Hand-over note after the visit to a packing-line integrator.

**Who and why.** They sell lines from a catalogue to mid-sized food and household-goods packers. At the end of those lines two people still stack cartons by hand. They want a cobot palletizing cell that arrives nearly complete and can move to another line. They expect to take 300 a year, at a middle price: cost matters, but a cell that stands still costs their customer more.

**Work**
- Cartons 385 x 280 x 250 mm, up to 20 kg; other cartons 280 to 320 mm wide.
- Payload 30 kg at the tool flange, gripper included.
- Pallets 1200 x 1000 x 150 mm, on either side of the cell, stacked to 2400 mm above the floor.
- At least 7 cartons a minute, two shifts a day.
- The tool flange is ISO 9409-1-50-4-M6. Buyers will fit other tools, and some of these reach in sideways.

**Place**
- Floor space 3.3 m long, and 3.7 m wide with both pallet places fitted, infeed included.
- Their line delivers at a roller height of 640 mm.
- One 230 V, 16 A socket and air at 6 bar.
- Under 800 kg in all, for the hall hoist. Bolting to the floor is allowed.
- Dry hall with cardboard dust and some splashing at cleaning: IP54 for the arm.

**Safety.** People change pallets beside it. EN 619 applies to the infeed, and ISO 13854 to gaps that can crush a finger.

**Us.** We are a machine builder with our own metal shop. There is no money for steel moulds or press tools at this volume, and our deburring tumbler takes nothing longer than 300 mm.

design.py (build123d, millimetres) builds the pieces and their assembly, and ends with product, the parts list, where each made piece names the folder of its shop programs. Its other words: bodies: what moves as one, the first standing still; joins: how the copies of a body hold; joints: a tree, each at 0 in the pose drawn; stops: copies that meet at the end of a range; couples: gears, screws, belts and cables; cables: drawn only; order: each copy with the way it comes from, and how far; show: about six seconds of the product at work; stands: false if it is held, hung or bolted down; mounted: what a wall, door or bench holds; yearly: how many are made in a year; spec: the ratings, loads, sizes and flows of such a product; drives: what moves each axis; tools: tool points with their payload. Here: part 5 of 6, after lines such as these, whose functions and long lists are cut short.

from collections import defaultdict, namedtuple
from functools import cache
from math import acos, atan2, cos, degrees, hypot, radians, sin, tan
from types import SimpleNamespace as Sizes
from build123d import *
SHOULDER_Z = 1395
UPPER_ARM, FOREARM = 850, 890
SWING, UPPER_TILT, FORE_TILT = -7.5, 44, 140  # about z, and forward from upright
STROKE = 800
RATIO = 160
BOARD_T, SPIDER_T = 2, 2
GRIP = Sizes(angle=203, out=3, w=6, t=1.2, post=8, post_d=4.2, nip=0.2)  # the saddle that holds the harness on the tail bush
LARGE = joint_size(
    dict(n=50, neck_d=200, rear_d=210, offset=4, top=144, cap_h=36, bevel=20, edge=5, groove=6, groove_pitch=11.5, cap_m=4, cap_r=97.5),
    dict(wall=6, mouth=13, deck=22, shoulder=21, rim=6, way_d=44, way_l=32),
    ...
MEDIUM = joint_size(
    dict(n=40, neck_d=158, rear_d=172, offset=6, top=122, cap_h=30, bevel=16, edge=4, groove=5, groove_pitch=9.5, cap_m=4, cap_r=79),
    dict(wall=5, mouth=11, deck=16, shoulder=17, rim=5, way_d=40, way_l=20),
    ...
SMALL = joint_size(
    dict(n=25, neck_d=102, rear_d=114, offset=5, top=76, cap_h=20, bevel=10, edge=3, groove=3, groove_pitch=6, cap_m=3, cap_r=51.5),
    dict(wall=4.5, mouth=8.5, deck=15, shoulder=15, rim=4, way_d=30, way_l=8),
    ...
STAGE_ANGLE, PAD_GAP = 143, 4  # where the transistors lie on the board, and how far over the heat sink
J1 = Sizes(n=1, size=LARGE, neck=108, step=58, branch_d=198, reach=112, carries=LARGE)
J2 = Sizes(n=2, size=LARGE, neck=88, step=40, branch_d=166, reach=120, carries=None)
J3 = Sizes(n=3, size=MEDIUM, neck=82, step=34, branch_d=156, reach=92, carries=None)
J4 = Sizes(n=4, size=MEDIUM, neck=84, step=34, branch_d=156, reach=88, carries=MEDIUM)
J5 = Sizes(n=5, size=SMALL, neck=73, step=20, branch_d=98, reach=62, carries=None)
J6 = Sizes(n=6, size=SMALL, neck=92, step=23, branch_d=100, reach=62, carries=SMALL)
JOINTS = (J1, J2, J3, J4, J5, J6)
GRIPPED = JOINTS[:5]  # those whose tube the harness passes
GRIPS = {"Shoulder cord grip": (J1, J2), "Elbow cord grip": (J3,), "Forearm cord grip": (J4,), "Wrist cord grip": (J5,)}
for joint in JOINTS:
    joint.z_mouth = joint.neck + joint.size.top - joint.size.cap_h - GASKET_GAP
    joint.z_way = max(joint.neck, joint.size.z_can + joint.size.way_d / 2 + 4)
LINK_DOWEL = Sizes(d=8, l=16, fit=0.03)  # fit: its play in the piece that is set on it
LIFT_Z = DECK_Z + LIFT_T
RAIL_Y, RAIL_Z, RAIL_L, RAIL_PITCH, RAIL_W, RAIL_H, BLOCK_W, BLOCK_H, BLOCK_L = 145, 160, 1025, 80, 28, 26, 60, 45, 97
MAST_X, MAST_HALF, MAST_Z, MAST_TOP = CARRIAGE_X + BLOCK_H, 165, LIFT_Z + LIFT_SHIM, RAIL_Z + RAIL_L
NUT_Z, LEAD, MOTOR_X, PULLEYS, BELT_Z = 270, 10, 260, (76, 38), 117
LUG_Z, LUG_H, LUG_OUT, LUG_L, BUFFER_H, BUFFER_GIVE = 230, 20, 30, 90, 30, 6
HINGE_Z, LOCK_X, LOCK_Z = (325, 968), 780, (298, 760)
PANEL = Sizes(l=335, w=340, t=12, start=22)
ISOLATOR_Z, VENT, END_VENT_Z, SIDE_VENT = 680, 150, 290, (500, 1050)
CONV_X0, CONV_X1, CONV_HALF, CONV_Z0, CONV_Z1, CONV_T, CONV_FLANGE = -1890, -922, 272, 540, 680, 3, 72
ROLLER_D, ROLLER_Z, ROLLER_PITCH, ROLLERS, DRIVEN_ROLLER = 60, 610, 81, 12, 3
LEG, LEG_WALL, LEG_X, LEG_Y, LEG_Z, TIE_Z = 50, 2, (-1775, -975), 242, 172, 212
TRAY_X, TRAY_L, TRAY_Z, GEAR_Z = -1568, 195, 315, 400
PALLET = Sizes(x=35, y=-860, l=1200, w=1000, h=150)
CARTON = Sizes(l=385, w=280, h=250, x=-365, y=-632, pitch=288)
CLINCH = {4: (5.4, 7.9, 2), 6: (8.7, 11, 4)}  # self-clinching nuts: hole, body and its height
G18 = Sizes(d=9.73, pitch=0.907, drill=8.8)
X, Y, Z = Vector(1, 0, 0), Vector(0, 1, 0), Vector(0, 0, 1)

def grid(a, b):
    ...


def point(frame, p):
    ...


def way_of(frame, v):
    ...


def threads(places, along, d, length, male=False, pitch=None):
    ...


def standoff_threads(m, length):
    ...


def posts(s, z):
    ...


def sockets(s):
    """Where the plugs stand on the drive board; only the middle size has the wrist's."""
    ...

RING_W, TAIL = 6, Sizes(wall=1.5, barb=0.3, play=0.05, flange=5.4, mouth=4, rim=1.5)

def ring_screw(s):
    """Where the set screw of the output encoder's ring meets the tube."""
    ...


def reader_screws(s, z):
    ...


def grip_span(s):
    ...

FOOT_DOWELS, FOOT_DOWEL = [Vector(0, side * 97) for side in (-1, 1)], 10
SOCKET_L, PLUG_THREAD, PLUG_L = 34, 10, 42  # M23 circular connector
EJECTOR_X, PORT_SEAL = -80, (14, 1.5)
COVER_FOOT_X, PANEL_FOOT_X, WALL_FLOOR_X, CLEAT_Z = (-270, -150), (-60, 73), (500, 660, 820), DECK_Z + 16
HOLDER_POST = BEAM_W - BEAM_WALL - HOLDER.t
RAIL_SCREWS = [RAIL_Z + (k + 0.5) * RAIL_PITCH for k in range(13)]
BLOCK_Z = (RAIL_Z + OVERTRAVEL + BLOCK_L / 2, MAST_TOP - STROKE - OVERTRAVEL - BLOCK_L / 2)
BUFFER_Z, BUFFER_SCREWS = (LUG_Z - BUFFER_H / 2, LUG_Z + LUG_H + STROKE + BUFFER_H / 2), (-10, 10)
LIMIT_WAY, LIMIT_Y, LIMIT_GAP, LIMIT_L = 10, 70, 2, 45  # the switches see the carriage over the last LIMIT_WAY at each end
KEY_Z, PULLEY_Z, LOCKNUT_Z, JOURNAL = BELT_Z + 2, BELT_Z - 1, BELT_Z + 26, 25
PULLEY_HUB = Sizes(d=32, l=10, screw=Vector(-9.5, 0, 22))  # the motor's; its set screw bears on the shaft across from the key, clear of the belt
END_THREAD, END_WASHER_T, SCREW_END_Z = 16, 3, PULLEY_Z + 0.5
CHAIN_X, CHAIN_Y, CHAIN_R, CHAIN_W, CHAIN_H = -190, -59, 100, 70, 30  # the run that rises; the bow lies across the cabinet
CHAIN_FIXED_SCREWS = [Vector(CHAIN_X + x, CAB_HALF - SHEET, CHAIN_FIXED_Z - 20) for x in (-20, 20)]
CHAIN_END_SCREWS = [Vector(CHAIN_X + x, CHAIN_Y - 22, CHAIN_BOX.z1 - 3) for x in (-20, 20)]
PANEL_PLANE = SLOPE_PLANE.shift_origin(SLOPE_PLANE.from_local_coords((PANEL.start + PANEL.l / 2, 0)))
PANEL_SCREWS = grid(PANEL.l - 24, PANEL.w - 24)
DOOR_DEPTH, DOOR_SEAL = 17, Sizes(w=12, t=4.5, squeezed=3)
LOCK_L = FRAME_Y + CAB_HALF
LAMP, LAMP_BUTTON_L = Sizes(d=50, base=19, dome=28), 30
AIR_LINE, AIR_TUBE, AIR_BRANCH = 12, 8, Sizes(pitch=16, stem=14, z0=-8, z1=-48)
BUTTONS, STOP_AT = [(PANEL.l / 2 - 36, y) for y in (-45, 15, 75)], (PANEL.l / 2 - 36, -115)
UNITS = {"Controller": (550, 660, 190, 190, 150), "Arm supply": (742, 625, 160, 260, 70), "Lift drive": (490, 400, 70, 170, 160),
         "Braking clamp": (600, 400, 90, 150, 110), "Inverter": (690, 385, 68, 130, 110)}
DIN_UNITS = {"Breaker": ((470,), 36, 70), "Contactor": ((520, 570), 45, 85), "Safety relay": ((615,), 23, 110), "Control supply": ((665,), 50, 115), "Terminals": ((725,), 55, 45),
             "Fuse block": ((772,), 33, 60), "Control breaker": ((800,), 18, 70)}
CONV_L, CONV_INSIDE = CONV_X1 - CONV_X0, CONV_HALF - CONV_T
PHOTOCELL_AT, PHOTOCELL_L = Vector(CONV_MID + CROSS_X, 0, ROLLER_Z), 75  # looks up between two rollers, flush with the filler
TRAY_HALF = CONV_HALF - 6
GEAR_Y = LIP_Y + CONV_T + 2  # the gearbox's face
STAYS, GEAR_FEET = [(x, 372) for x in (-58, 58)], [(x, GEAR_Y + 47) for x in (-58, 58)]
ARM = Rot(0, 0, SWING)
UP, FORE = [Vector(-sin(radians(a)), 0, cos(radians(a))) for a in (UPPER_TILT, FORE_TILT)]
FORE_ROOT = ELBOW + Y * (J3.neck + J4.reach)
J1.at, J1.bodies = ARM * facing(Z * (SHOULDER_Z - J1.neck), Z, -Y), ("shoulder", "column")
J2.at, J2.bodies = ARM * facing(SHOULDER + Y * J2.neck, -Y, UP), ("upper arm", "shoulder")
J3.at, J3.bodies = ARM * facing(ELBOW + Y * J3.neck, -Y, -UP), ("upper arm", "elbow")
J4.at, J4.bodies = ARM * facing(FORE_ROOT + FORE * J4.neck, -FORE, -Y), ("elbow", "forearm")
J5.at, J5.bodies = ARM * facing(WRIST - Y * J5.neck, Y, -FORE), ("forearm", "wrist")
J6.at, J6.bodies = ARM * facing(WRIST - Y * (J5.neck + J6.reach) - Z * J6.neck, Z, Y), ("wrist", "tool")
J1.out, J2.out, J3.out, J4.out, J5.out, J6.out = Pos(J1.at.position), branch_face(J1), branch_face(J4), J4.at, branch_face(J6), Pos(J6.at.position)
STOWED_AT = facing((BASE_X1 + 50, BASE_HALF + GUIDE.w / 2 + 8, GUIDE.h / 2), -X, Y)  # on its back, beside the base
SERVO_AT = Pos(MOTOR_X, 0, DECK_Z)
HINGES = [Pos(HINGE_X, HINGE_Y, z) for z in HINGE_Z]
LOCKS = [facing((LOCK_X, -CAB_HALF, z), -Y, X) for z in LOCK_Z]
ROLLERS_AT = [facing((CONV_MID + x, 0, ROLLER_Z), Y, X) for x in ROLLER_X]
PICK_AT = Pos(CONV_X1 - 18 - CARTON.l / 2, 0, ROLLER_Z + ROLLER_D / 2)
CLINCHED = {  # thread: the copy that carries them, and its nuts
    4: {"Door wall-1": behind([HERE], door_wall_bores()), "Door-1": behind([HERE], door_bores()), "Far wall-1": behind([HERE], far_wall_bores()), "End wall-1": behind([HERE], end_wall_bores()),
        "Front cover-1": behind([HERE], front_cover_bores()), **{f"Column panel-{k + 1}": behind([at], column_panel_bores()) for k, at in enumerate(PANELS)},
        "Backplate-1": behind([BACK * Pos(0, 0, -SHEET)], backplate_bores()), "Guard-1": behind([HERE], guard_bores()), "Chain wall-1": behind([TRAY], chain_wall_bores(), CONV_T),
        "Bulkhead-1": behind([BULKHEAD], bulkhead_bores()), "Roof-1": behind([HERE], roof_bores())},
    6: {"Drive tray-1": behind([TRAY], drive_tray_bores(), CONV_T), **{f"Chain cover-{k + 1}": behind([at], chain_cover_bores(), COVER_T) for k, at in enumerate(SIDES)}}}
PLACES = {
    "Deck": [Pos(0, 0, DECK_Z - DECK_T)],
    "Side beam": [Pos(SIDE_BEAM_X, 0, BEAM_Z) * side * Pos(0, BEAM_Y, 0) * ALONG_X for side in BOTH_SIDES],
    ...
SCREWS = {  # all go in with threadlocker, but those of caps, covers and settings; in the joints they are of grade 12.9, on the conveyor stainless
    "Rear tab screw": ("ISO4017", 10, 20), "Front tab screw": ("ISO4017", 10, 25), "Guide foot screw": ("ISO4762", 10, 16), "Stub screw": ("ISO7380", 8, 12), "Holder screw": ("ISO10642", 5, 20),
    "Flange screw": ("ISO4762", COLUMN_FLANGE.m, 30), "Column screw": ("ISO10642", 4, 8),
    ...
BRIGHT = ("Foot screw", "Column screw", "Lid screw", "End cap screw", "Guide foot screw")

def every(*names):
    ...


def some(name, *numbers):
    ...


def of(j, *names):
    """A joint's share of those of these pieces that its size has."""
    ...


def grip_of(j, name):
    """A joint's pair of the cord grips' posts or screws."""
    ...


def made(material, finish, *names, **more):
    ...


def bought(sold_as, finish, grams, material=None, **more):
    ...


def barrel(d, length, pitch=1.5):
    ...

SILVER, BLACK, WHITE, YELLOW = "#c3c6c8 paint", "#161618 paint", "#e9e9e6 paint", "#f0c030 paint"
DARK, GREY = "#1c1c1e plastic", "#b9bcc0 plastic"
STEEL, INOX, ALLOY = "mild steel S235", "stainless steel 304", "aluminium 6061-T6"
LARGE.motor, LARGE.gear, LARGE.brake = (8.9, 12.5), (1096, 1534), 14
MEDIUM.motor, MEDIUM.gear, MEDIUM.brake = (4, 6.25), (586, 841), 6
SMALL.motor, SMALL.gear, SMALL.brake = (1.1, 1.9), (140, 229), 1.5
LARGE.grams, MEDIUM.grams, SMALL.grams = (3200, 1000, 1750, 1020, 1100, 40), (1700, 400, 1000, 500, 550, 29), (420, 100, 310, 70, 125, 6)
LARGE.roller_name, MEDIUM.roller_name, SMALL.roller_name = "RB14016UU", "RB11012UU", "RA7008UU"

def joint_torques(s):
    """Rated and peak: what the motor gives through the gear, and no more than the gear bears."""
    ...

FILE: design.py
def joint_pieces(s):
    gear, rollers, stator, rotor, brake, balls = s.grams
    reducer = f"strain wave reducer, component set CSG-{s.n}-{RATIO}-2A with hollow wave generator"
    output_bearing = "crossed roller bearing {} {}x{}x{}".format(s.roller_name, *s.roller)
    motor = f"frameless servo motor {s.stator_d} x {s.stator_l}, 96 V, {s.motor[0]} Nm rated, {s.motor[1]} Nm peak"
    bearing = "ball bearing {} {}x{}x{}, clearance C3".format(s.bearing_name, *s.bearing)
    disc_brake = f"spring-applied disc brake 24 V {s.brake} Nm"
    pieces = {
        "Flexspline": bought(reducer, "steel", 0.09 * gear), "Wave generator": bought(reducer, "steel", 0.45 * gear), "Circular spline": bought(reducer, "steel", 0.46 * gear),
        "Output bearing inner": bought(output_bearing, "steel", 0.48 * rollers), "Output bearing outer": bought(output_bearing, "steel", 0.52 * rollers),
        "Stator": bought(motor, "copper", stator), "Rotor": bought(motor, "blackened steel", rotor),
        "Bearing inner": bought(bearing, "steel", 0.45 * balls), "Bearing outer": bought(bearing, "steel", 0.55 * balls),
        "Brake body": bought(disc_brake, "blackened steel", 0.9 * brake), "Brake disc": bought(disc_brake, "steel", 0.1 * brake),
        "Gap seal": bought(f"face seal ring {s.roller[1] - 2 * s.land + 1:g} NBR", "grey rubber", 3, "rubber NBR"),
        "Shaft seal": bought(f"lip seal {s.bearing[0]}x{s.bearing[1]}x{s.seal_w} NBR", "black rubber", 8, "rubber NBR"),
        "Tube seal": bought("lip seal {}x{}x{} NBR".format(s.tube_d, *s.tube_seal), "black rubber", 2, "rubber NBR"),
        "Cable bush": bought(f"cable bush {s.tube_bore}", DARK, s.tube_bore / 40, "PA6"), "Lead sleeve": bought(f"slit silicone sleeve {s.slot}", "white rubber", 0.3, "silicone"),
        "Bearing shim": bought(f"shim ring {s.bearing[1] - 3} x {s.bearing[1]}, from a set of 0.3 to 0.7", "steel", s.bearing[1] / 55, "steel C45"),
        "Motor ring": bought(f"magnetic encoder ring, bore {s.nose_d}", "blackened steel", s.nose_d * 0.6),
        "Motor reader": bought(f"incremental encoder read head {s.brake_d}, 5 V", "green plastic", s.brake_d / 4),
        "Output ring": bought(f"absolute encoder ring, bore {s.tube_d}", "blackened steel", s.tube_d * 0.7, threads=threads([ring_screw(s)], X, 2.5, RING_W)),
        "Output reader": bought(f"absolute encoder read head {s.tube_d + 24}, 20 bit, 5 V", "green plastic", 8, threads=threads(reader_screws(s, s.z_spider), -Z, 2.5, 3)),
        "Gear seal": {"bought": "ORING {}x{}".format(*s.o_ring)},
        "Board post": bought(f"hex standoff M{s.post_m} x {s.post}, male and female", "brass", s.post / 4, threads=standoff_threads(s.post_m, s.post)),
        "Plate post": bought(f"hex standoff M{s.post_m} x {s.top_post}, male and female", "brass", s.top_post / 4, threads=standoff_threads(s.post_m, s.top_post)),
        "Output dowel": {"bought": f"ISO2338 {s.dowel}x{2 * s.dowel}"}}
    named = lambda *names: [f"{name} {s.n}" for name in names]
    if s.sink:
        pieces["Gap pad"] = bought("thermal gap pad {} x {} x {}, 6 W/mK".format(*s.pad[:2], PAD_GAP + 1), "#8fa0b8 rubber", s.pad[0] / 4, "silicone")
    return {**{f"{name} {s.n}": piece for name, piece in pieces.items()},
            **made(ALLOY, "aluminium", *named("Bearing spacer", "Motor can", "End shield", *["Heat sink"] * bool(s.sink))), **made("aluminium 7075-T6", "aluminium", *named("Retainer")),
            **made("alloy steel 42CrMo4", "steel", *named("Rotor shaft", "Output hub")), **made("steel C45", "steel", *named("Output tube")),
            **made("aluminium 5052-H32", "aluminium", *named("Cable plate")), **made("acetal (POM)", "#e8e2c8 plastic", *named("Tail bush")), **made("FR4", "green plastic", *named("Drive board")),
            **made("rubber NBR", "grey rubber", *named("Cap gasket")), **made("aluminium A356", SILVER, *named("Cap"))}


RAIL_SET, SCREW_SET = f"profile rail HGR30T {RAIL_L} with two blocks HGH30CA, greased from the side", "ball screw 32 x 10 with flanged nut"
BEARING_SET, SERVO = "ball screw bearing unit FK25", "AC servo motor 230 V 750 W 2.4 Nm with 4 Nm brake and 17 bit absolute encoder"
LIFT_BRAKE_SET = f"spring-applied disc brake 24 V {LARGE.brake} Nm, keyed hub {JOURNAL}"
HINGE, LOCK, ROLLER, GEARMOTOR = "cabinet hinge 50 x 50", "quarter-turn cam lock 22 with double-bit insert", "conveyor roller 60 with three sprockets 06B, 15 teeth", "geared motor 230 V 120 W, worm 20:1"
DRAG_CHAIN, OPERATOR_PANEL, DOME_LAMP = f"closed drag chain {CHAIN_W} x {CHAIN_H}, R{CHAIN_R}", "operator panel 15 inch, 24 V 30 W", "LED dome lamp 50, 24 V 1 W"
PIECES = {
    **made(STEEL, BLACK, "Deck", "Side beam", "Front beam", "Wing beam", "Cross beam", "Lift pad", "Wing end", "Rear plate", "Guide stub", "Anchor tab", "Leveller bush", "Nut pad", "Cleat",
           "Sensor holder", "Eye pad", "Cable pipe", "Brake plate", "Lift foot", "Mast", "Mast back", "Mast cap", "Mast shoe", "Column", "Column flange", "Column top", "Nut plate", "Carriage",
           "Stop lug", "Motor plate", "Chain box"),
    **made(STEEL, YELLOW, "Pallet guide", "Guide cap", "Guide leg", "Guide foot"),
    **made("steel DC01", WHITE, "Door wall", "Far wall", "End wall", "Roof", "Door frame", "Bulkhead", "Hatch", "Door", "Front cover", "Column panel", "Column lid"),
    **made(STEEL, WHITE, "Weld boss", "Rib"), **made("galvanised steel DX51D", "zinc steel", "Backplate"),
    **made("aluminium A356", SILVER, "Arm foot", *[f"Housing J{j.n}" for j in JOINTS]),
    **made(ALLOY, BLACK, "Upper collar", "Upper tube", "Root flange", "Root collar", "Forearm tube", "Wrist collar"), **made("acetal (POM)", DARK, "End cap"),
    **made(ALLOY, "aluminium", "Wrist spigot", "Tool flange", "Stem", "Bridge"), **made("aluminium 6063-T6", "aluminium", "Chamber", "Guide rail", "Gap filler"),
    **made("rubber NBR", "black rubber", "End gasket", "Skirt"), **made("rubber NBR", "white rubber", "Lid lip"), **made("acetal (POM)", "#2fb98a plastic", "Wear strip"),
    **made(INOX, "stainless steel", "Conveyor side", "Cross bar", "Leg", "Leg plug", "Long tie", "Cross tie", "Tie sleeve", "End lug", "End plate", "Drive tray", "Guard", "Link bracket", "Guide bracket",
           "Chain cover", "Chain wall", "Cheek", "Nip bar", "Mast shim"),
    **joint_pieces(LARGE), **joint_pieces(MEDIUM), **joint_pieces(SMALL),
    **{name: bought(f"strain relief saddle {grip_span(j.size)}, rubber-lined", "zinc steel", grip_span(j.size) / 10) for name, (j, *_) in GRIPS.items()}, "Grip post": {"bought": f"STANDOFF M3x{GRIP.post}"},

    **{name: {"bought": f"{norm} M{m}x{length}", **({"finish": "zinc steel"} if name in BRIGHT else {})} for name, (norm, m, length) in SCREWS.items()},
    **{f"Clinch nut M{m}": {"bought": f"CLINCH M{m}", "material": "stainless steel 420", "finish": "stainless steel"} for m in CLINCH},  # hardened, for stainless sheet too
    "Switch nut": {"bought": "ISO4035 M12x1"}, "Foot nut": {"bought": "ISO4035 M16"}, "Key": bought("parallel key DIN 6885 6x6x14", "steel", 4, "steel C45"),
    "Brake key": bought("parallel key DIN 6885 8x7x20", "steel", 9, "steel C45"), "End washer": bought("shaft end washer 6.4 x 24 x 3", "zinc steel", 10, "steel C45"),
    "Lift brake": bought(LIFT_BRAKE_SET, "blackened steel", 990), "Lift brake hub": bought(LIFT_BRAKE_SET, "steel", 330),
    "Lift ring": bought(f"magnetic encoder ring, bore {LARGE.nose_d}", "blackened steel", 25), "Lift reader": bought(f"incremental encoder read head {LARGE.brake_d}, 5 V", "green plastic", 28),
    "Shim washer": bought("shim washer 10.5 x 22, from a set of 1.5 to 2.5", "steel", 4.5, "steel C45"),
    "Diamond pin": bought(f"flattened locating pin DIN 6321 C {FOOT_DOWEL}", "steel", 6, "tool steel O1"),
    "Link dowel": {"bought": f"ISO2338 {LINK_DOWEL.d}x{LINK_DOWEL.l}"},
    "Link nut": {"bought": "ISO4032 M8"}, "Tool dowel": {"bought": "ISO2338 6x12"}, "Foot dowel": {"bought": f"ISO2338 {FOOT_DOWEL}x{2 * FOOT_DOWEL}"}, "Port seal": {"bought": "ORING {}x{}".format(*PORT_SEAL)},
    "Leveller": bought("levelling foot 80, M16x1.5", "blackened steel", 400, threads=threads([(0, 0, 60)], -Z, 16, 52, True, 1.5)),
    "Conveyor foot": bought("levelling foot 84, M16 x 180", "stainless steel", 520, threads=threads([(0, 0, LEG_Z + 50)], -Z, 16, LEG_Z + 12, True)),
    "Pallet sensor": bought("diffuse photocell M18, 24 V, 0 to 100 mm", DARK, 40, threads=barrel(18, 50, 1)),
    "Sensor nut": bought("sensor lock nut M18x1", "chrome", 7, threads=threads([(0, 0, 0)], Z, 18, 4, pitch=1)),
    "Holder post": bought(f"hex standoff M5 x {HOLDER_POST}, male and female", "zinc steel", 36, threads=standoff_threads(5, HOLDER_POST)),
    "Photocell": bought("diffuse photocell M12, 24 V, 0 to 100 mm", DARK, 30, threads=barrel(12, PHOTOCELL_L, 1)),
    "Limit switch": bought("inductive switch M12, 24 V, switches at 4 mm", "chrome", 25, threads=barrel(12, LIMIT_L, 1)),
    "Rail": bought(RAIL_SET, "steel", 4470, threads=threads([(0, 0, z - RAIL_Z) for z in RAIL_SCREWS], -X, 8, 15)),
    "Rail block": bought(RAIL_SET, "steel", 880, threads=threads([(-BLOCK_H, y, z) for y, z in grid(40, 40)], X, 8, 12)),
    "Buffer": bought(f"bolt-on end buffer 40 x 33 x 30, gives {BUFFER_GIVE} mm at 9 kN", "black rubber", 180, threads=threads([(0, y, 0) for y in BUFFER_SCREWS], -X, 8, 14)),
    "Ball screw": bought(SCREW_SET, "steel", 5600, threads=threads([Z * (PULLEY_Z + 18)], Z, JOURNAL, 11, True, 1.5) + threads([Z * SCREW_END_Z], Z, 6, END_THREAD)),
    "Ball nut": bought(SCREW_SET, "steel", 1100),
    "Screw bearing": bought(BEARING_SET, "blackened steel", 1200), "Screw bearing ring": bought(BEARING_SET, "steel", 300),
    "Locknut": bought("locknut M25x1.5", "blackened steel", 40, threads=threads([(0, 0, 0)], -Z, 25, 8, pitch=1.5)),
    "Screw pulley": bought("toothed pulley HTD 5M 48", "aluminium", 210),
    "Motor pulley": bought("toothed pulley HTD 5M 24 with hub", "aluminium", 60, threads=threads([PULLEY_HUB.screw], -X, 5, PULLEY_HUB.d / 2 + PULLEY_HUB.screw.X)),
    "Beam grommet": bought("grommet 16 x 5", "black rubber", 2, "rubber"), "Pipe bush": bought("end bush for pipe 50", DARK, 4, "PA6"),
    "Deck gland": bought("membrane grommet 50 x 6 for ten lines, IP54", "black rubber", 18, "rubber"),
    "Deck grommet": bought("grommet 16 x 6", "black rubber", 2, "rubber"), "Hose grommet": bought("grommet 30 x 3", "black rubber", 2, "rubber"),
    "Earth lug": bought("earth lug, ring terminal M6 for 4 mm2", "brass", 3), "Lock washer": bought("serrated lock washer DIN 6798 A6.4", "zinc steel", 0.4),
    "Lift belt": bought("toothed belt HTD 700-5M-15", "black rubber", 40, "rubber CR"),
    "Servo": bought(SERVO, BLACK, 3400), "Servo shaft": bought(SERVO, "steel", 200, threads=threads([(0, 0, -40)], Z, 6, END_THREAD)),
    "Chain bow": bought(DRAG_CHAIN, DARK, 680, "PA6", threads=threads(CHAIN_FIXED_SCREWS, -Y, 5, 11)), "Chain end": bought(DRAG_CHAIN, DARK, 680, "PA6", threads=threads(CHAIN_END_SCREWS, -Z, 5, 10)),
    "Door seal": bought(f"self-adhesive foam strip {DOOR_SEAL.w} x {DOOR_SEAL.t}, EPDM", "black rubber", 20, "foam"),
    "Bulkhead grommet": bought("grommet 16 x 2", "black rubber", 1.5, "rubber"), "Hole plug": bought("blind grommet 12 x 2", "black rubber", 1, "rubber"),
    "Frame leaf": bought(HINGE, "#55524c paint", 60), "Door leaf": bought(HINGE, "#55524c paint", 50),
    "Lock housing": bought(LOCK, "blackened steel", 40, threads=barrel(22, LOCK_L - 0.1)),
    "Lock insert": bought(LOCK, "chrome", 20, threads=threads([(0, 0, -LOCK_L - 2.8)], Z, 5, 11)), "Lock cam": bought("lock cam 45, square 8", "zinc steel", 18),
    "Panel nut": bought("panel nut M22x1.5", "zinc steel", 10, threads=threads([(0, 0, 0)], -Z, 22, 5, pitch=1.5)),
    "Gland": bought("cable gland M20x1.5", DARK, 12, "PA6", threads=barrel(20, 10)), "Gland nut": bought("gland nut M20x1.5", DARK, 3, "PA6", threads=threads([(0, 0, 0)], -Z, 20, 5, pitch=1.5)),
    "Green lamp": bought(DOME_LAMP, "#1f7a3c plastic", 50, threads=barrel(22, 45)), "Dark lamp": bought(DOME_LAMP, "#1a2420 plastic", 50, threads=barrel(22, 45)),
    "Lamp dome": bought(DOME_LAMP, "#f4f6f4 plastic", 10, "PC"), "Lamp button": bought("push button 12, 24 V", "chrome", 14, threads=barrel(12, LAMP_BUTTON_L, 1)),
    "Isolator knob": bought("lockable isolator handle", "#8e1620 plastic", 70, threads=barrel(22, 16)),
    "Isolator": bought("isolator switch 230 V 25 A", GREY, 140, threads=threads([(0, 0, 0)], -Z, 22, 16, pitch=1.5)),
    "Touch panel": bought(OPERATOR_PANEL, DARK, 3200, threads=threads([(x, y, 0) for x, y in PANEL_SCREWS], Z, 4, 9)
                          + threads([(x, y, PANEL.t) for x, y in [*BUTTONS, STOP_AT]], -Z, 22, 12, pitch=1.5)),
    "Screen": bought(OPERATOR_PANEL, "#cfcbd0 plastic", 350, "glass"),
    "Push button": bought("push button 22, 24 V", "chrome", 50, threads=barrel(22, 12)), "Stop button": bought("emergency stop button 22, two channels", "#c0281e plastic", 70, threads=barrel(22, 12)),
    "Filter fan": bought("filter fan 150, 24 V 8 W", "#e9e9e6 plastic", 600), "Outlet filter": bought("outlet filter 150", "#e9e9e6 plastic", 170),
    "Air branch": bought("push-in bulkhead Y 12 to 2 x 8, M20x1.5", DARK, 40, threads=threads([(0, 0, 0)], Z, 20, AIR_BRANCH.stem, True, 1.5)),
    "Regulator": bought("filter regulator G1/2 with lockable valve", GREY, 650),
    "Controller": bought("robot controller 24 V 60 W with safety I/O and encoder input", GREY, 3000), "Arm supply": bought("power supply 230 V to 96 V 3000 W", "zinc steel", 4000),
    "Lift drive": bought("servo drive 230 V 750 W with safe torque off and brake output", DARK, 1300),
    "Braking clamp": bought("braking chopper 110 V 60 A with resistor 2 ohm, 400 W, 6 kW for 1 s, thermal switch, and electronic fuse 32 A on the supply's side", "aluminium", 2050),
    "DIN rail": bought("DIN rail 35 x 7.5", "zinc steel", 130),
    "Breaker": bought("circuit breaker 230 V C16 with 30 mA residual current trip, two poles", GREY, 230), "Control breaker": bought("circuit breaker 230 V C6", GREY, 115),
    "Contactor": bought("DC contactor 120 V 40 A with mirror and auxiliary contact, coil 24 V", GREY, 420), "Fuse block": bought("four fused terminals 24 V, 2 A", GREY, 80),
    "Safety relay": bought("safety relay 24 V, two channels, with delayed contacts", "#f0c030 plastic", 190), "Control supply": bought("power supply 230 V to 24 V 480 W", "zinc steel", 800),
    "Terminals": bought("terminal blocks 4 mm2 with earth", GREY, 200),
    "Arm socket": bought("circular socket M23, 3 + 5 poles, 35 A, on a thread M20x1.5", "chrome", 70, threads=barrel(20, 10) + threads([Z * SOCKET_L], -Z, 23, PLUG_THREAD, True, 1)),
    "Arm plug": bought("angled circular plug M23, 3 + 5 poles, 35 A", "chrome", 130, threads=threads([Z * (SOCKET_L - PLUG_THREAD)], Z, 23, PLUG_THREAD + 1, pitch=1)),
    "Upper holder": bought("band clamp 130 with conduit holder", "stainless steel", 130), "Forearm holder": bought("band clamp 90 with conduit holder", "stainless steel", 105),
    "Hose tie": bought("cable tie 4.8 x 120", "#e9e9e6 plastic", 1, "PA6"), "Stem strap": bought("rubber strap 38 with tube eye", "black rubber", 12, "rubber"),
    "Cup": bought("bellows suction cup 40 with self-closing valve and sealing ring, G1/8", "#1c3f9e rubber", 16, "silicone", threads=threads([(0, 0, 0)], Z, G18.d, 6, True, G18.pitch)),
    "Ejector": bought("multi-stage vacuum ejector with normally open suction valve, blow-off valve, check valve and vacuum switch 24 V", "aluminium", 220),
    "Roller": bought(ROLLER, "stainless steel", 1250), "Roller axle": bought(ROLLER, "steel", 620, threads=threads([(0, 0, -CONV_INSIDE)], Z, 8, 16) + threads([(0, 0, CONV_INSIDE)], -Z, 8, 16)),
    "Chain loop": bought("roller chain 06B, 32 links", "blackened steel", 130), "Drive chain": bought("roller chain 06B, 60 links", "blackened steel", 240),
    "Gearmotor": bought(GEARMOTOR, "#30343a paint", 5200, threads=threads([(x, CONV_T - TRAY_HALF, z) for x, z in STAYS], Y, 8, 16)), "Gearmotor shaft": bought(GEARMOTOR, "steel", 200),
    "Inverter": bought("inverter 230 V 200 W with safe torque off", DARK, 600), "Terminal box": bought("terminal box IP66 100 x 110 x 80 with four glands", GREY, 380),
    "Pallet": bought("plastic pallet 1200 x 1000", "#0d47b0 plastic", 16000, "HDPE", prop=True), "Carton": bought("carton 385 x 280 x 250", "#b8976a paint", 500, "card", prop=True)}

# ================================================================ bodies and joins
def clinch_nuts(sheet):
    """The nuts that are pressed into one copy: (name, numbers)."""
    m = next(m for m, sheets in CLINCHED.items() if sheet in sheets)
    owners = [owner for owner, nuts in CLINCHED[m].items() for _ in nuts]
    return f"Clinch nut M{m}", *[k + 1 for k, owner in enumerate(owners) if owner == sheet]


ROTATING = ("Rotor shaft", "Rotor", "Wave generator", "Tube seal", "Bearing inner", "Brake disc", "Motor ring")
DRIVEN = ("Output hub", "Bearing spacer", "Output bearing inner", "Output tube", "Cable bush", "Flexspline", "Output ring", "Output dowel", "Output screw", "Boss screw", "Ring screw")
HOUSED = ("Output bearing outer", "Retainer", "Retainer screw", "Lead sleeve", "Circular spline", "Gear seal", "Gap seal", "Motor can", "Stator", "Shaft seal", "Bearing shim", "End shield", "Brake body", "Motor reader",
          "Output reader", "Cable plate", "Tail bush", "Heat sink", "Gap pad", "Sink screw", "Bearing outer", "Drive board", "Board post", "Plate post", "Cap gasket", "Cap", "Tie screw", "Brake screw", "Plate screw", "Reader screw", "Cap screw")
BODIES = {
    "frame": ["Deck-1"],
    "column": every("Column", "Column screw", "Column flange", "Column top", "Nut plate", "Shim washer", "Carriage", "Stop lug",
                    "Rail block", "Block screw", "Ball nut", "Nut screw", "Arm foot", "Foot screw", "Foot dowel", "Diamond pin", "Arm socket", "Arm plug",
                    "Chain box", "Chain box screw", "Chain end", "Hose grommet", "Skirt") + some("Chain screw", 1, 2) + every("Flange screw")[:12],
    "shoulder": [], "elbow": [], "wrist": [],
    "upper arm": every("Upper collar", "Upper tube", "Collar screw", "Upper holder") + every("Tube screw")[:8] + some("Link dowel", 1, 2),
    "forearm": every("Root flange", "Root screw", "Root collar", "Forearm tube", "Wrist collar", "Wrist collar screw", "Wrist spigot", "Spigot screw", "Forearm holder", "Hose tie")
    + every("Tube screw")[8:] + some("Link dowel", 3, 4, 5),
    "tool": every("Tool flange", "Tool dowel", "Stem", "Stem strap", "Tool screw", "Bridge", "Stem screw", "Bridge screw", "Chamber", "End gasket", "End cap", "End cap screw", "Cup",
                  "Ejector", "Port seal", "Ejector screw"),
    "lift screw": every("Ball screw", "Screw bearing ring", "Locknut", "Screw pulley", "Lift brake hub", "Brake key", "Lift ring") + ["Key-1", "End washer-1", "End screw-1"],
    "lift motor": every("Servo shaft", "Motor pulley") + ["Set screw-1", "Key-2", "End washer-2", "End screw-2"],
    "door": every("Door", "Door leaf", "Lock housing") + some("Panel nut", 1, 2) + every("Hinge screw")[4:] + some(*clinch_nuts("Door-1"))
    + ["Weld boss-6", "Earth lug-2", "Lock washer-2", "Earth screw-2"],
    **{f"lock {k}": [f"Lock insert-{k}", f"Lock cam-{k}", f"Cam screw-{k}"] for k in (1, 2)},
    "conveyor drive": ["Gearmotor shaft-1"], **{f"roller {k + 1}": [f"Roller-{k + 1}"] for k in range(ROLLERS)},
    "carton": ["Carton-1"], "pallet": ["Pallet-1", *every("Carton")[1:]],
    "spare guide": ["Pallet guide-2", "Guide cap-2", "Guide leg-2", "Guide foot-2", *every("Guide foot screw")[4:]]}
for joint in JOINTS:
    BODIES[joint.bodies[0]] += [f"Housing J{joint.n}-1", *of(joint, *HOUSED)]
    BODIES[joint.bodies[1]] += of(joint, *DRIVEN)
    BODIES[f"rotor {joint.n}"] = of(joint, *ROTATING)
for joint in GRIPPED:
    BODIES[joint.bodies[0]] += [every(*GRIPS)[joint.n - 1], *grip_of(joint, "Grip post"), *grip_of(joint, "Grip screw")]


def joined(kind, piece, others):
    return [[piece, other, kind] for other in others]


def paired(kind, these, those):
    return [[a, b, kind] for a, b in zip(these, those)]


J1.link, J2.link, J3.link, J4.link, J5.link, J6.link = "Arm foot-1", "Housing J1-1", "Housing J4-1", "Root flange-1", "Housing J6-1", "Tool flange-1"


def joint_joins(j):
    one = lambda name: of(j, name)[0]
    return [*joined("press", one("Rotor shaft"), of(j, "Wave generator", "Tube seal", "Bearing inner", "Brake disc")), *joined("glue", one("Rotor shaft"), of(j, "Rotor", "Motor ring")),
            *joined("press", one("Motor can"), [one("Shaft seal"), one("Bearing outer")]), [one("Stator"), one("Motor can"), "glue"],
            [one("Output tube"), one("Output hub"), "glue"], [one("Cable bush"), one("Output hub"), "glue"], [one("Lead sleeve"), one("End shield"), "glue"], [one("Output dowel"), j.link, "press"],
            [one("Gap seal"), one("Retainer"), "glue"], [one("Tail bush"), one("Cable plate"), "snap"], *joined("press", one("Cable plate"), grip_of(j, "Grip post")),
            *paired("glue", of(j, "Gap pad"), of(j, "Heat sink"))]


JOINS = [  # welds are MAG on steel and TIG on sheet and stainless
    *joined("weld", "Deck-1", every("Side beam", "Front beam", "Wing beam", "Cross beam", "Lift pad", "Wing end", "Rear plate", "Cleat", "Eye pad")), *paired("weld", every("Guide stub"), every("Wing end")),
    *paired("weld", every("Eye pad"), some("Side beam", 2, 1, 2, 1)),
    *joined("weld", "Cable pipe-1", every("Cross beam")), *joined("glue", "Cable pipe-1", every("Pipe bush")), *joined("snap", "Deck-1", every("Deck gland")),
    *paired("weld", every("Leveller bush"), some("Side beam", 2, 1, 2, 1)), *joined("weld", "Front beam-1", every("Nut pad")),
    *[join for sheets in CLINCHED.values() for sheet in sheets for join in joined("press", sheet, some(*clinch_nuts(sheet)))],
    *paired("weld", every("Rib"), every("Door wall", "Far wall", "Column panel", "Front cover", "Front cover")), *joined("glue", "Chain box-1", every("Skirt")), ["Lid lip-1", "Column lid-1", "glue"],
    *paired("press", every("Key", "Brake key"), every("Ball screw", "Servo shaft", "Ball screw")), ["Lift ring-1", "Lift brake hub-1", "glue"],
    *[join for beam in every("Side beam") for join in joined("weld", beam, every("Wing beam", "Cross beam", "Rear plate"))],
    *paired("weld", every("Pallet guide"), every("Guide cap")), *paired("weld", every("Guide leg"), every("Pallet guide")),
    *joined("weld", "Mast-1", every("Mast back", "Mast cap", "Mast shoe")), *joined("weld", "Mast back-1", every("Mast cap", "Mast shoe")),
    *joined("weld", "Column-1", every("Column flange", "Carriage")), ["Carriage-1", "Stop lug-1", "weld"],
    *paired("snap", every("Beam grommet", "Deck grommet", "Hose grommet"), every("Side beam") + some("Cross beam", 2, 2) + every("Deck", "Chain box")),
    *paired("weld", every("Tie sleeve"), some("Cross tie", 1, 1, 2, 2)),
    *joined("weld", "Roof-1", every("Door wall", "Far wall", "End wall")), *joined("weld", "End wall-1", every("Door wall", "Far wall")),
    ["Door frame-1", "Door wall-1", "weld"], ["Door seal-1", "Door frame-1", "glue"], *joined("weld", "Bulkhead-1", every("Far wall", "Door wall", "Door frame", "Roof")),
    *joined("snap", "Bulkhead-1", every("Bulkhead grommet")), ["Hole plug-1", "End wall-1", "snap"],
    *joined("weld", "Far wall-1", every("Weld boss")[:5]), ["Weld boss-6", "Door-1", "weld"], ["Screen-1", "Touch panel-1", "glue"], *paired("glue", every("Lamp dome"), every("Green lamp", "Dark lamp")),
    *joined("snap", "DIN rail-1", every(*DIN_UNITS)),
    *[join for j in JOINTS for join in joint_joins(j)],
    *joined("glue", "Upper tube-1", every("Upper collar")), *joined("glue", "Forearm tube-1", every("Root collar", "Wrist collar")),
    *paired("press", every("Link dowel"), every("Housing J2", "Housing J3", "Root flange", "Housing J5", "Housing J5")),
    *joined("clamp", "Upper tube-1", every("Upper holder")), *joined("clamp", "Forearm tube-1", every("Forearm holder")),
    *joined("tie", "Stem-1", every("Stem strap")),  # stretched round the stem and buckled
    ["Tool dowel-1", "Tool flange-1", "press"], *joined("press", "Column top-1", every("Foot dowel", "Diamond pin")),
    *paired("weld", every("Leg"), every("Leg plug")), *paired("weld", every("Leg"), every("Long tie") * 2), *paired("weld", every("Leg"), some("Cross tie", 1, 1, 2, 2)),
    *paired("weld", every("Leg"), every("Conveyor side") * 2), *paired("weld", every("End lug"), some("Conveyor side", 1, 1, 2, 2)), ["Chain wall-1", "Drive tray-1", "weld"],
    *joined("weld", "Drive tray-1", every("Conveyor side")), ["Guard-1", "Cross bar-2", "weld"], ["Nip bar-1", "End plate-1", "weld"], *joined("rests", "Pallet-1", every("Carton")[1:])]


# ================================================================ motion
def xyz(v):
    return [round(c, 4) for c in v]


def hinge(name, on_body, moves, at, axis, **more):
    return {"name": name, "type": "hinge", "on": on_body, "moves": moves, "at": xyz(at), "axis": xyz(axis), **more}


# each axis: its angle as drawn, half its range, degrees a second, and whether its housing is the part that moves
for joint, drawn, limit, speed in ((J1, SWING, 180, 120), (J2, UPPER_TILT, 120, 120), (J3, FORE_TILT - UPPER_TILT, 160, 120), (J4, 0, 180, 150), (J5, FORE_TILT - 180, 135, 180), (J6, -SWING, 180, 180)):
    joint.range, joint.speed, joint.housing_moves = [-limit - drawn, limit - drawn], speed, joint.n < 3

MOTIONS = [  # the ranges are the joints' own; the controller's safety zones keep the arm off cabinet and conveyor
    {"name": "lift", "type": "slide", "on": "frame", "moves": "column", "at": [MAST_X, 0, sum(BLOCK_Z) / 2], "axis": [0, 0, 1], "range": [0, STROKE]},
    *[hinge(f"J{j.n}", *(j.bodies[::-1] if j.housing_moves else j.bodies), point(j.at, Z * (j.size.z_face + j.size.z_race) / 2), way_of(j.at, Z), range=j.range) for j in JOINTS],
    *[hinge(f"rotor {j.n}", j.bodies[0], f"rotor {j.n}", point(j.at, Z * j.size.z_stator), way_of(j.at, Z)) for j in JOINTS],
    hinge("lift screw", "frame", "lift screw", Z * LIFT_Z, Z), hinge("lift motor", "frame", "lift motor", SERVO_AT.position, Z),
    hinge("conveyor", "frame", "conveyor drive", (TRAY_X, GEAR_Y + 12, GEAR_Z), Y),
    *[hinge(f"roller {k + 1}", "frame", f"roller {k + 1}", at.position, Y) for k, at in enumerate(ROLLERS_AT)],
    hinge("door", "frame", "door", HINGES[0].position, -Z, range=[0, 120], after={"lock 1": 90, "lock 2": 90}, holds_by="hand"),
    # a spring and an O-ring inside each bought lock keep its setting
    *[hinge(f"lock {k + 1}", "door", f"lock {k + 1}", at.position, Y, range=[0, 90], holds_by=[f"Lock insert-{k + 1}", f"Lock housing-{k + 1}"]) for k, at in enumerate(LOCKS)],
    {"name": "pallet", "type": "slide", "on": "frame", "moves": "pallet", "at": [PALLET.x, PALLET.y, 0], "axis": [0, -1, 0], "range": [0, 1200], "loose": True},
    # the cups hold the carton by vacuum and let it go
    {"name": "carton", "type": "slide", "on": "tool", "moves": "carton", "at": xyz(PICK_AT.position), "axis": [-1, 0, 0], "range": [0, 1000], "loose": True},
    {"name": "spare guide", "type": "slide", "on": "frame", "moves": "spare guide", "at": xyz(STOWED_AT.position), "axis": [0, 1, 0], "range": [0, 300], "loose": True}]
COUPLES = [
    *[{"follows": f"rotor {j.n}", "drive": f"J{j.n}", "ratio": RATIO if j.housing_moves else -RATIO, "between": of(j, "Wave generator", "Flexspline"), "unit": True} for j in JOINTS],
    {"follows": "lift screw", "drive": "lift", "ratio": -360 / LEAD, "between": ["Ball screw-1", "Ball nut-1"], "unit": True},
    {"follows": "lift motor", "drive": "lift screw", "between": ["Motor pulley-1", "Screw pulley-1"], "belt": "Lift belt-1"},
    {"follows": f"roller {DRIVEN_ROLLER + 1}", "drive": "conveyor", "between": [f"Roller-{DRIVEN_ROLLER + 1}", "Gearmotor shaft-1"], "belt": "Drive chain-1"},
    *[{"follows": f"roller {a}", "drive": f"roller {b}", "between": some("Roller", a, b), "belt": f"Chain loop-{min(a, b)}"}
      for a, b in [(k, k + 1) for k in range(DRIVEN_ROLLER, 0, -1)] + [(k + 1, k) for k in range(DRIVEN_ROLLER + 1, ROLLERS)]]]
DRIVES = [
    {"joint": "lift", "by": ["Servo-1", "Servo shaft-1"], "rated": 2500, "peak": 7000, "speed": 75, "brake": True},
    *[{"joint": f"J{j.n}", "by": of(j, "Stator", "Rotor"), "rated": rated, "peak": peak, "speed": j.speed, "brake": True} for j in JOINTS for rated, peak in [joint_torques(j.size)]],
    {"joint": "conveyor", "by": ["Gearmotor-1", "Gearmotor shaft-1"], "rated": 10, "peak": 20, "speed": 420}]


def carry(x, y, z, heading, lift, roll=0):
    """Joint values that set the carton's underside at x, y, z, turned by heading."""
    grip = (J6.at.position - PICK_AT.position).rotate(Axis.Z, heading)
    axis, side = Vector(x, y, z) + grip, J5.neck + J6.reach - FORE_ROOT.Y
    reach, rise = (hypot(axis.X, axis.Y) ** 2 - side ** 2) ** 0.5, axis.Z + J6.neck - SHOULDER_Z - lift
    swing = degrees(atan2(-axis.Y, -axis.X) - atan2(side, reach))
    span = hypot(reach, rise)
    upper = degrees(atan2(reach, rise) - acos((UPPER_ARM ** 2 + span ** 2 - FOREARM ** 2) / (2 * UPPER_ARM * span)))
    bend = 180 - degrees(acos((UPPER_ARM ** 2 + FOREARM ** 2 - span ** 2) / (2 * UPPER_ARM * FOREARM)))
    move = {"lift": lift, "J1": swing - SWING, "J2": upper - UPPER_TILT, "J3": bend - FORE_TILT + UPPER_TILT, "J4": roll, "J5": upper + bend - FORE_TILT, "J6": heading - swing + SWING}
    return {name: round(value, 1) for name, value in move.items()}


PICK, STACK = PICK_AT.position, (CARTON.x + CARTON.pitch, CARTON.y - CARTON.l - 10)
SHOW = [
    {"move": {**carry(PICK.X, 0, PICK.Z + 260, 0, 150), "conveyor": 360}, "seconds": 1.5},
    {"move": carry(-900, -950, 1400, 45, 450, 25), "seconds": 2},
    {"move": carry(*STACK, 600, 90, 150), "seconds": 2},
    {"move": carry(*STACK, PALLET.h + 3, 90, 0), "seconds": 1.5}]


# ================================================================ order of assembly
def put(copies, way=Z, travel=60, **more):
    return {"put": [copies] if isinstance(copies, str) else copies, "from": xyz(way), "travel": travel, **more}


def first(copy):
    return {"put": [copy]}


def group(name, steps, way=Z, travel=300):
    return [{"group": name, "steps": steps}, put(f"@{name}", way, travel)]


def each(name, *numbers, travel=50, way=Z):
    """Copies that come in along their own axes; those that lie alike go in one step."""
    ways = {}
    for k in numbers or range(1, len(PLACES[name]) + 1):
        ways.setdefault(tuple(c + 0.0 for c in xyz(way_of(PLACES[name][k - 1], way))), []).append(f"{name}-{k}")
    return [put(copies, Vector(out), travel) for out, copies in ways.items()]


def led(copies, *moves):
    return {"put": copies, "path": [xyz(move) for move in moves]}


def wound(copies):
    """A belt is slipped over its pulleys, a chain is closed by its connecting link, a strap is buckled"""
    return [{"put": [copy], "in_place": "wound"} for copy in copies]


def with_nuts(sheet, *more):
    return [first(sheet), *each(*clinch_nuts(sheet), travel=10), *more]


def earthed(k, travel=40):
    return [step for name in ("Earth lug", "Lock washer", "Earth screw") for step in each(name, k, travel=travel)]


def joint_steps(j):
    """Anaerobic flange sealant goes on the hub's face, under the flexspline's boss and on the shoulders of the output bearing."""
    s, z, name = j.size, way_of(j.at, Z), f"J{j.n}"
    far = s.z_tail + 60
    add_on = lambda *names, way=z, travel=far: [put(of(j, n), way, travel) for n in names if of(j, n)]
    bearings, seals = list(zip(of(j, "Bearing inner"), of(j, "Bearing outer"))), of(j, "Gear seal")
    hub = [first(*of(j, "Output hub")), *add_on("Output tube"), *add_on("Cable bush", way=-z), put(of(j, "Output bearing inner", "Output bearing outer"), -z, far), *add_on("Bearing spacer", way=-z)]
    housing = [first(f"Housing {name}-1"), *group(f"{name} hub", hub, -z, far), *add_on("Retainer", "Retainer screw", "Gap seal", way=-z)]
    rotor = [first(*of(j, "Rotor shaft")), *add_on("Rotor"), put(list(bearings[0]), -z, far), put(list(bearings[1]), z, far), *add_on("Tube seal", way=-z)]
    motor = [first(*of(j, "Motor can")), *add_on("Shaft seal", way=-z), *add_on("Stator"), *group(f"{name} rotor", rotor, z, far), *add_on("Bearing shim", "End shield", "Lead sleeve"),
             put(of(j, "Brake body", "Brake disc"), z, far), *add_on("Motor reader", "Brake screw", "Motor ring"), *add_on("Wave generator", way=-z)]
    ring = [first(*of(j, "Output ring")), *add_on("Ring screw", way=way_of(j.out, X))]
    spider = [first(*of(j, "Cable plate")), *[put(grip_of(j, "Grip post"), -z)] * (j in GRIPPED), *add_on("Tail bush"), *add_on("Output reader", way=-z), *add_on("Reader screw")]
    grip = [put(every(*GRIPS)[j.n - 1], z), put(grip_of(j, "Grip screw"), z)] if j in GRIPPED else []
    return [*add_on("Output dowel"), *group(f"{name} housing", housing, z, far), *add_on("Output screw", "Flexspline", "Boss screw"),
            put(seals[0], z, far), *add_on("Circular spline"), put(seals[1], z, far),
            *group(f"{name} motor", motor, z, far), *add_on("Tie screw", "Heat sink", "Sink screw", "Gap pad", "Board post", "Drive board", "Plate post"),
            *group(f"{name} ring", ring, z, far), *group(f"{name} cable plate", spider, z, far), *add_on("Plate screw"), *grip, *add_on("Cap gasket", "Cap", "Cap screw")]


UPPER_WAY, FORE_WAY = way_of(ARM, UP), way_of(ARM, FORE)
BASE_STEPS = [
    first("Deck-1"), *[put(copy, -Z, 200) for copy in every("Lift pad", "Cross beam")], put("Cable pipe-1", X, 750), *[put(copy, -Z, 200) for copy in every("Eye pad", "Side beam", "Wing beam", "Front beam")],
    put("Nut pad-1", -Y, 200), put("Nut pad-2", Y, 200),
    *[put(copy, -Z, 200) for copy in every("Wing end", "Rear plate")], *each("Guide stub"), put(every("Cleat")), put(every("Leveller bush"), -Z),
    put(every("Leveller"), -Z, 80), *each("Holder post", travel=120),
    *[step for k, out in ((1, Y), (2, -Y)) for step in group(f"pallet sensor {k}", [first(f"Sensor holder-{k}"), *each("Pallet sensor", k, way=-Z), *each("Sensor nut", k)], out, 80)],
    *each("Holder screw"), *each("Beam grommet"), *each("Deck grommet"), *each("Pipe bush", travel=20), *each("Deck gland"),
    *each("Anchor tab", way=X), *each("Rear tab screw"), *each("Front tab screw"), *earthed(3)]
MAST_STEPS = [
    first("Mast-1"), put("Mast back-1", X), put(every("Mast shoe"), -Z), put("Mast cap-1"),
    *[put([f"Rail-{k}", *some("Rail block", 2 * k - 1, 2 * k)], -X) for k in (1, 2)], *each("Rail screw"), put("Buffer-1", -X), *each("Buffer screw", 1, 2, travel=200),
    *each("Limit switch"), *each("Switch nut", 1, 2)]
COLUMN_STEPS = [first("Column-1"), put("Column flange-1", -Z, 150), put("Column flange-2"), put("Carriage-1", X), put("Stop lug-1", X), *each("Column screw"), put("Column top-1"), *each("Flange screw", *range(1, 9))]
LIFT_STEPS = [
    first("Lift foot-1"), put(every("Screw bearing", "Screw bearing ring")), put("Brake plate-1"), *each("Bearing screw"),
    put(every("Lift brake", "Lift brake hub")), put("Lift reader-1"), *each("Lift brake screw"), put("Lift ring-1"),
    *group("ball screw", [first("Nut plate-1"), put(every("Ball screw", "Ball nut"), -Z, 1100), *each("Nut screw", travel=180), put("Brake key-1", X, 10)]),
    put("Locknut-1", -Z), put("Key-1", X, 10), put("Screw pulley-1", -Z), put("End washer-1", -Z), *each("End screw", 1),
    *group("lift motor", [first("Motor plate-1"), put(every("Servo", "Servo shaft")), *each("Servo screw"), put("Key-2", X, 10), put("Motor pulley-1", -Z),
                          put("End washer-2", -Z), *each("End screw", 2), *each("Set screw")], -Z, 220),
    *each("Motor plate screw"), *wound(["Lift belt-1"]),
    put(every("Mast shim")), *group("mast", MAST_STEPS, Z, 1100), *each("Flange screw", *range(13, 17)),
    *each("Shim washer", *range(1, 5)), *group("column", COLUMN_STEPS, Z, 1100), *each("Block screw"), *each("Shim washer", *range(5, 9), travel=180), *each("Flange screw", *range(9, 13), travel=200),
    put("Buffer-2", Z, 160), *each("Buffer screw", 3, 4, travel=200)]
CABINET_STEPS = [
    *with_nuts("Far wall-1", put("Rib-2", -Y), put(every("Weld boss")[:5], -Y)), *group("end wall", with_nuts("End wall-1"), X),
    *group("bulkhead", with_nuts("Bulkhead-1", *each("Bulkhead grommet", travel=20), *each("Hatch"), *each("Hatch screw")), -Y),
    *group("door wall", with_nuts("Door wall-1", put("Door frame-1", Y), put("Rib-1", Y)), -Y), *group("roof", with_nuts("Roof-1")),
    put("Door seal-1", -Y), *each("Hole plug", travel=20), *each("Blanking screw"),
    *group("panel", [{"put": every("Touch panel", "Screen")}, *each("Push button"), *each("Stop button")], PANEL_PLANE.z_dir, 100),
    *[led([copy], PANEL_PLANE.z_dir * -40, Vector(600, 0, 600) - at.position, Y * -600) for copy, at in zip(every("Panel screw"), PLACES["Panel screw"])],
    put(["Green lamp-1", "Lamp dome-1"]), put(["Dark lamp-1", "Lamp dome-2"]), *each("Panel nut", 3, 4, way=-Z), *each("Lamp button"), *each("Switch nut", 3, 4),
    *each("Isolator knob"), *each("Isolator", way=-Z), *each("Gland", 1), *each("Gland nut", 1, way=-Z), *earthed(1, 450)]
BACKPLATE_STEPS = with_nuts("Backplate-1", put(every("DIN rail", *UNITS), -Y), *each("Unit screw"), put(every(*DIN_UNITS), -Y))
DOOR_STEPS = [
    *with_nuts("Door-1", put("Weld boss-6", Y)), *earthed(2), *[put([f"Lock housing-{k}", f"Lock insert-{k}"], -Y) for k in (1, 2)], *each("Panel nut", 1, 2, way=-Z),
    *[put([f"Frame leaf-{k}", f"Door leaf-{k}"], -Y) for k in (1, 2)], *each("Hinge screw", 5, 6, 7, 8)]
COVER_STEPS = with_nuts("Front cover-1", put(some("Rib", 5, 6), X), *each("Gland", 2), *each("Air branch", way=-Z), *each("Gland nut", 2, 3, way=-Z),
                        *each("Regulator"), *each("Regulator screw"))

# The foot is bolted down before a joint stands over it, and each collar but the wrist's before its tube is on, so that a torque driver stands square on their screws.
# Elbow and wrist are built, greased and run in on the bench, the shoulder on the column.
FOOT_STEPS = [*group("arm foot", [first("Arm foot-1"), *each("Arm socket")]), *each("Foot screw", travel=300), *each("Arm plug", travel=150),
              *group("chain box", [first("Chain box-1"), put(some("Skirt", 1, 2), -Z), *each("Hose grommet")], Z, 100), *each("Chain box screw", travel=200), put("Skirt-3", -X),
              {"put": every("Chain bow", "Chain end"), "in_place": "threaded"}, *each("Chain screw")]
SHOULDER_STEPS = [*joint_steps(J1), *joint_steps(J2), *each("Link dowel", 1), *each("Upper collar", 1), *each("Collar screw", *range(1, 13), travel=300)]
ELBOW_STEPS = [first("Root flange-1"), *joint_steps(J4), *joint_steps(J3), *each("Link dowel", 2, 3), *each("Upper collar", 2), *each("Collar screw", *range(13, 25), travel=300),
               *each("Root collar"), *each("Root screw", travel=300)]
WRIST_STEPS = [first("Tool flange-1"), *joint_steps(J6), *joint_steps(J5), *each("Link dowel", 4, 5), put("Wrist spigot-1", -FORE_WAY), *each("Spigot screw")]
FOREARM_STEPS = [first("Wrist collar-1"), put("Forearm tube-1", -FORE_WAY, 80), *each("Tube screw", *range(13, 17)), put(every("Forearm holder"), -FORE_WAY, FOREARM)]
LINK_STEPS = [
    put("Upper tube-1", UPPER_WAY, 80), *each("Tube screw", *range(1, 5)), put(every("Upper holder"), UPPER_WAY, UPPER_ARM),
    *group("elbow", ELBOW_STEPS, UPPER_WAY, 100), *each("Tube screw", *range(5, 9)),
    *group("forearm", FOREARM_STEPS, FORE_WAY, 80), *each("Tube screw", *range(9, 13)), *group("wrist", WRIST_STEPS, FORE_WAY, 60), *each("Wrist collar screw")]
CONVEYOR_STEPS = [
    first("Cross tie-1"), put("Leg-1", -Y), put("Leg-2", Y), put(every("Long tie"), X), put("Cross tie-2", X), put(some("Leg", 3, 4), X), put(every("Tie sleeve"), X), put(every("Leg plug"), -Z),
    *group("tray", with_nuts("Drive tray-1", *group("chain wall", with_nuts("Chain wall-1")))), put(every("Conveyor side")), put(every("End lug"), Z, 160), put("Cross bar-1", Z, 160),
    *group("guard", with_nuts("Guard-1", put("Cross bar-2"), put("Terminal box-1", -X, 200), *each("Box screw", travel=130), *earthed(4))),
    *each("Conveyor screw", 1, 2, 3, 4, 17, 18, 19, 20), put(every("Gap filler"), Z, 160), *each("Filler screw", travel=160), put("Photocell-1", Z, 200), *each("Switch nut", 5),
    *[step for k in range(1, 5) for step in group(f"foot {k}", [first(f"Conveyor foot-{k}"), put(f"Foot nut-{k}", Z, 100)], -Z, 100)],
    led(every("Gearmotor", "Gearmotor shaft"), Y * 72, Z * 400), *each("Stay screw"), *each("Gear foot screw"),
    *[put([f"Roller-{k + 1}", f"Roller axle-{k + 1}"], Z, 120) for k in range(ROLLERS)], *each("Conveyor screw", *range(5, 17), *range(21, 33)), *wound(every("Chain loop", "Drive chain")),
    put("Cheek-1", -X), put("Cheek-2", X), *each("Cheek screw", travel=20),
    *[step for k in (1, 2) for step in group(f"chain cover {k}", with_nuts(f"Chain cover-{k}"))], *each("Chain cover screw"),
    *group("end plate", [first("End plate-1"), put("Nip bar-1", -X)], X, 60), *each("End plate screw"),
    put(every("Guide bracket")), *each("Bracket screw"), put(every("Guide rail")), *each("Guide rail screw", travel=30), put(every("Wear strip")), *each("Strip screw")]
ORDER = [
    *BASE_STEPS, *group("lift", LIFT_STEPS), *each("Lift screw"),
    {"group": "cabinet", "steps": CABINET_STEPS}, led(["@cabinet"], X * 70, Z * 1100),
    *[led(some("Floor screw", 2 * k + 1, 2 * k + 2), Z * 100, X * (600 - x), Y * -600) for k, x in enumerate(WALL_FLOOR_X)],
    {"group": "backplate", "steps": BACKPLATE_STEPS}, led(["@backplate"], Y * -100, X * -30, Y * -450), led(every("Backplate screw"), Y * -200, X * -30, Y * -400),
    *group("door", DOOR_STEPS, -Y), *each("Hinge screw", 1, 2, 3, 4),
    *[led([f"{name}-{k + 1}"], Y * 172, Z * (END_VENT_Z - z), X * 300) for name in ("Lock cam", "Cam screw") for k, z in enumerate(LOCK_Z)],
    *each("Filter fan", travel=80), *each("Outlet filter"), *each("Vent screw"),
    *group("front cover", COVER_STEPS, -X), *[step for k, out in ((1, -Y), (2, Y)) for step in group(f"column panel {k}", with_nuts(f"Column panel-{k}", put(f"Rib-{k + 2}", -out)), out)], *each("Cover screw"),
    put("Column lid-1", Z, 120), *each("Lid screw"), put("Lid lip-1"),
    put(every("Foot dowel", "Diamond pin")), *FOOT_STEPS, *SHOULDER_STEPS, *LINK_STEPS,
    put("Tool dowel-1", -Z), put("Stem-1", -Z), *each("Tool screw", travel=200), put("Bridge-1", -Z), *each("Stem screw"),
    *[step for k in (1, 2) for step in group(f"chamber {k}", [
        first(f"Chamber-{k}"), *each("End gasket", 2 * k - 1, 2 * k), *each("End cap", 2 * k - 1, 2 * k), *each("End cap screw", *range(8 * k - 7, 8 * k + 1)),
        *each("Cup", *range(24 * k - 23, 24 * k + 1), way=-Z), *each("Port seal", k), *each("Ejector", k), *each("Ejector screw", 2 * k - 1, 2 * k)], -Z, 80)],
    *each("Bridge screw"), *wound(every("Stem strap", "Hose tie")),
    *group("conveyor", CONVEYOR_STEPS, -X), put("Link bracket-1", X, 20), *each("Link screw"), *each("Link bolt", travel=70), *each("Link nut"),
    *[step for k, out in ((1, -Y), (2, Y)) for step in group(f"guide {k}", [
        first(f"Pallet guide-{k}"), *each("Guide cap", k), *each("Guide leg", k, way=-Z), *each("Guide foot", k, way=X), *each("Guide foot screw", *range(4 * k - 3, 4 * k + 1))], out)],
    *each("Stub screw"),
    put("Carton-1", -X, 800), put("Pallet-1", -Y), put(every("Carton")[1:])]


# ================================================================ cables and hoses
def cable(d, finish, *legs, radius=0):
    """Legs are (body, corners); each corner is rounded."""
    corners = [(body, Vector(p)) for body, points in legs for p in points]
    ways = [(b[1] - a[1]).normalized() for a, b in zip(corners, corners[1:])]
    runs = [(b[1] - a[1]).length for a, b in zip(corners, corners[1:])]
    path = [(*corners[0], ways[0])]
    for k, (body, p) in enumerate(corners[1:-1]):
        turn = radians(ways[k].get_angle(ways[k + 1]))
        room = min(runs[k] * (0.49 if k else 0.95), runs[k + 1] * (0.49 if k < len(runs) - 2 else 0.95))
        lead = min((radius or 3.2 * d) * tan(turn / 2), room)
        path += [(body, p - ways[k] * lead, ways[k]), (body, p + ways[k + 1] * lead, ways[k + 1])] if lead > 0.2 else [(body, p, ways[k])]
    path.append((*corners[-1], ways[-1]))
    return {"d": d, "finish": finish, "through": [[body, [round(c, 1) for c in p], [round(c, 3) for c in way]] for body, p, way in path]}


POWER, SIGNAL, EARTH, AIR, HOSE = "black rubber", "grey rubber", "#7fb030 rubber", "clear", "#101012 rubber"


def in_joint(j, points):
    return j.bodies[0], [point(j.at, p) for p in points]


# The harness in the arm is single cores, which lie flat beside a motor: 96 V, 0 V, earth, and the control cable. Their diameters, and the pitch of their plug:
TRUNK, WRIST_LEG = Sizes(core=3.5, control=5, pitch=7.2), Sizes(core=1.8, control=3.5, pitch=3)
CORE_FINISH = ("#c0281e rubber", POWER, EARTH, SIGNAL)
# Where the four lie in a joint's tube: toward the cord grip, and along it
J1.lanes = J2.lanes = ((-1, -2), (5, -6), (-6, -5), (-3, 8))
J3.lanes = ((1, -1), (3, -4), (-2, -3), (-3, 5))
J4.lanes = ((-3, 1), (6, -1), (-5, -3), (4, -5))
J5.lanes = ((2.5, -0.5), (2, -2.5), (-2, -1), (-2, 2))


def loop_z(s):
    return s.z_crown + (2.5 if s is SMALL else 5)


def plug(s, name, from_z, beside=Vector()):
    at = sockets(s)[name] + beside
    return [at + Z * from_z, at + Z * (s.z_board + BOARD_T)]


def core_end(s, leg, k, way):
    """Core k comes down on its plug, or the earth on the screw of a post."""
    if k == 2:
        post = posts(s, 0)[1 if way == "tube" else 2]
        return [post + Z * loop_z(s), post + Z * (s.z_spider + SPIDER_T + 1.5)]
    if k == 3:
        return plug(s, f"{way} control", loop_z(s))
    return plug(s, "wrist" if s is MEDIUM and leg is WRIST_LEG else way, loop_z(s), Y * ((k - 0.5) * leg.pitch))


def by_branch(j, leg, k):
    """From the branch's mouth to the board."""
    s = j.size
    x, notch, y = s.can_d / 2 + leg.control / 2 + 0.5, s.board_d / 2 - 2, (k - 1.7) * (leg.core + 0.15) + (k == 3) * (leg.control - leg.core) / 2
    return in_joint(j, [(j.reach - 2, y, j.z_way), (x, y, j.z_way), (x, y, s.z_brake), (notch, y, s.z_reader + 4), (notch, y, loop_z(s)), *core_end(s, leg, k, "branch")])


def core_d(leg, k):
    return leg.control if k == 3 else leg.core


def over_crown(j, leg, k):
    """The ends of the run on which core k crosses the tail bush, from its lane toward its plug."""
    z, end = j.size.z_crown + core_d(leg, k) / 2, core_end(j.size, leg, k, "tube")[-1]
    return Vector(*j.lanes[k], z).rotate(Axis.Z, GRIP.angle), Vector(end.X, end.Y, z)


def by_tube(j, leg, k):
    """From the mouth of the output tube, along which the cores twist, under the cord grip to the board."""
    start, end = over_crown(j, leg, k)
    return in_joint(j, [(start.X, start.Y, 15), start, end + (start - end) * 0.4 * (k == 2), core_end(j.size, leg, k, "tube")[-1]])
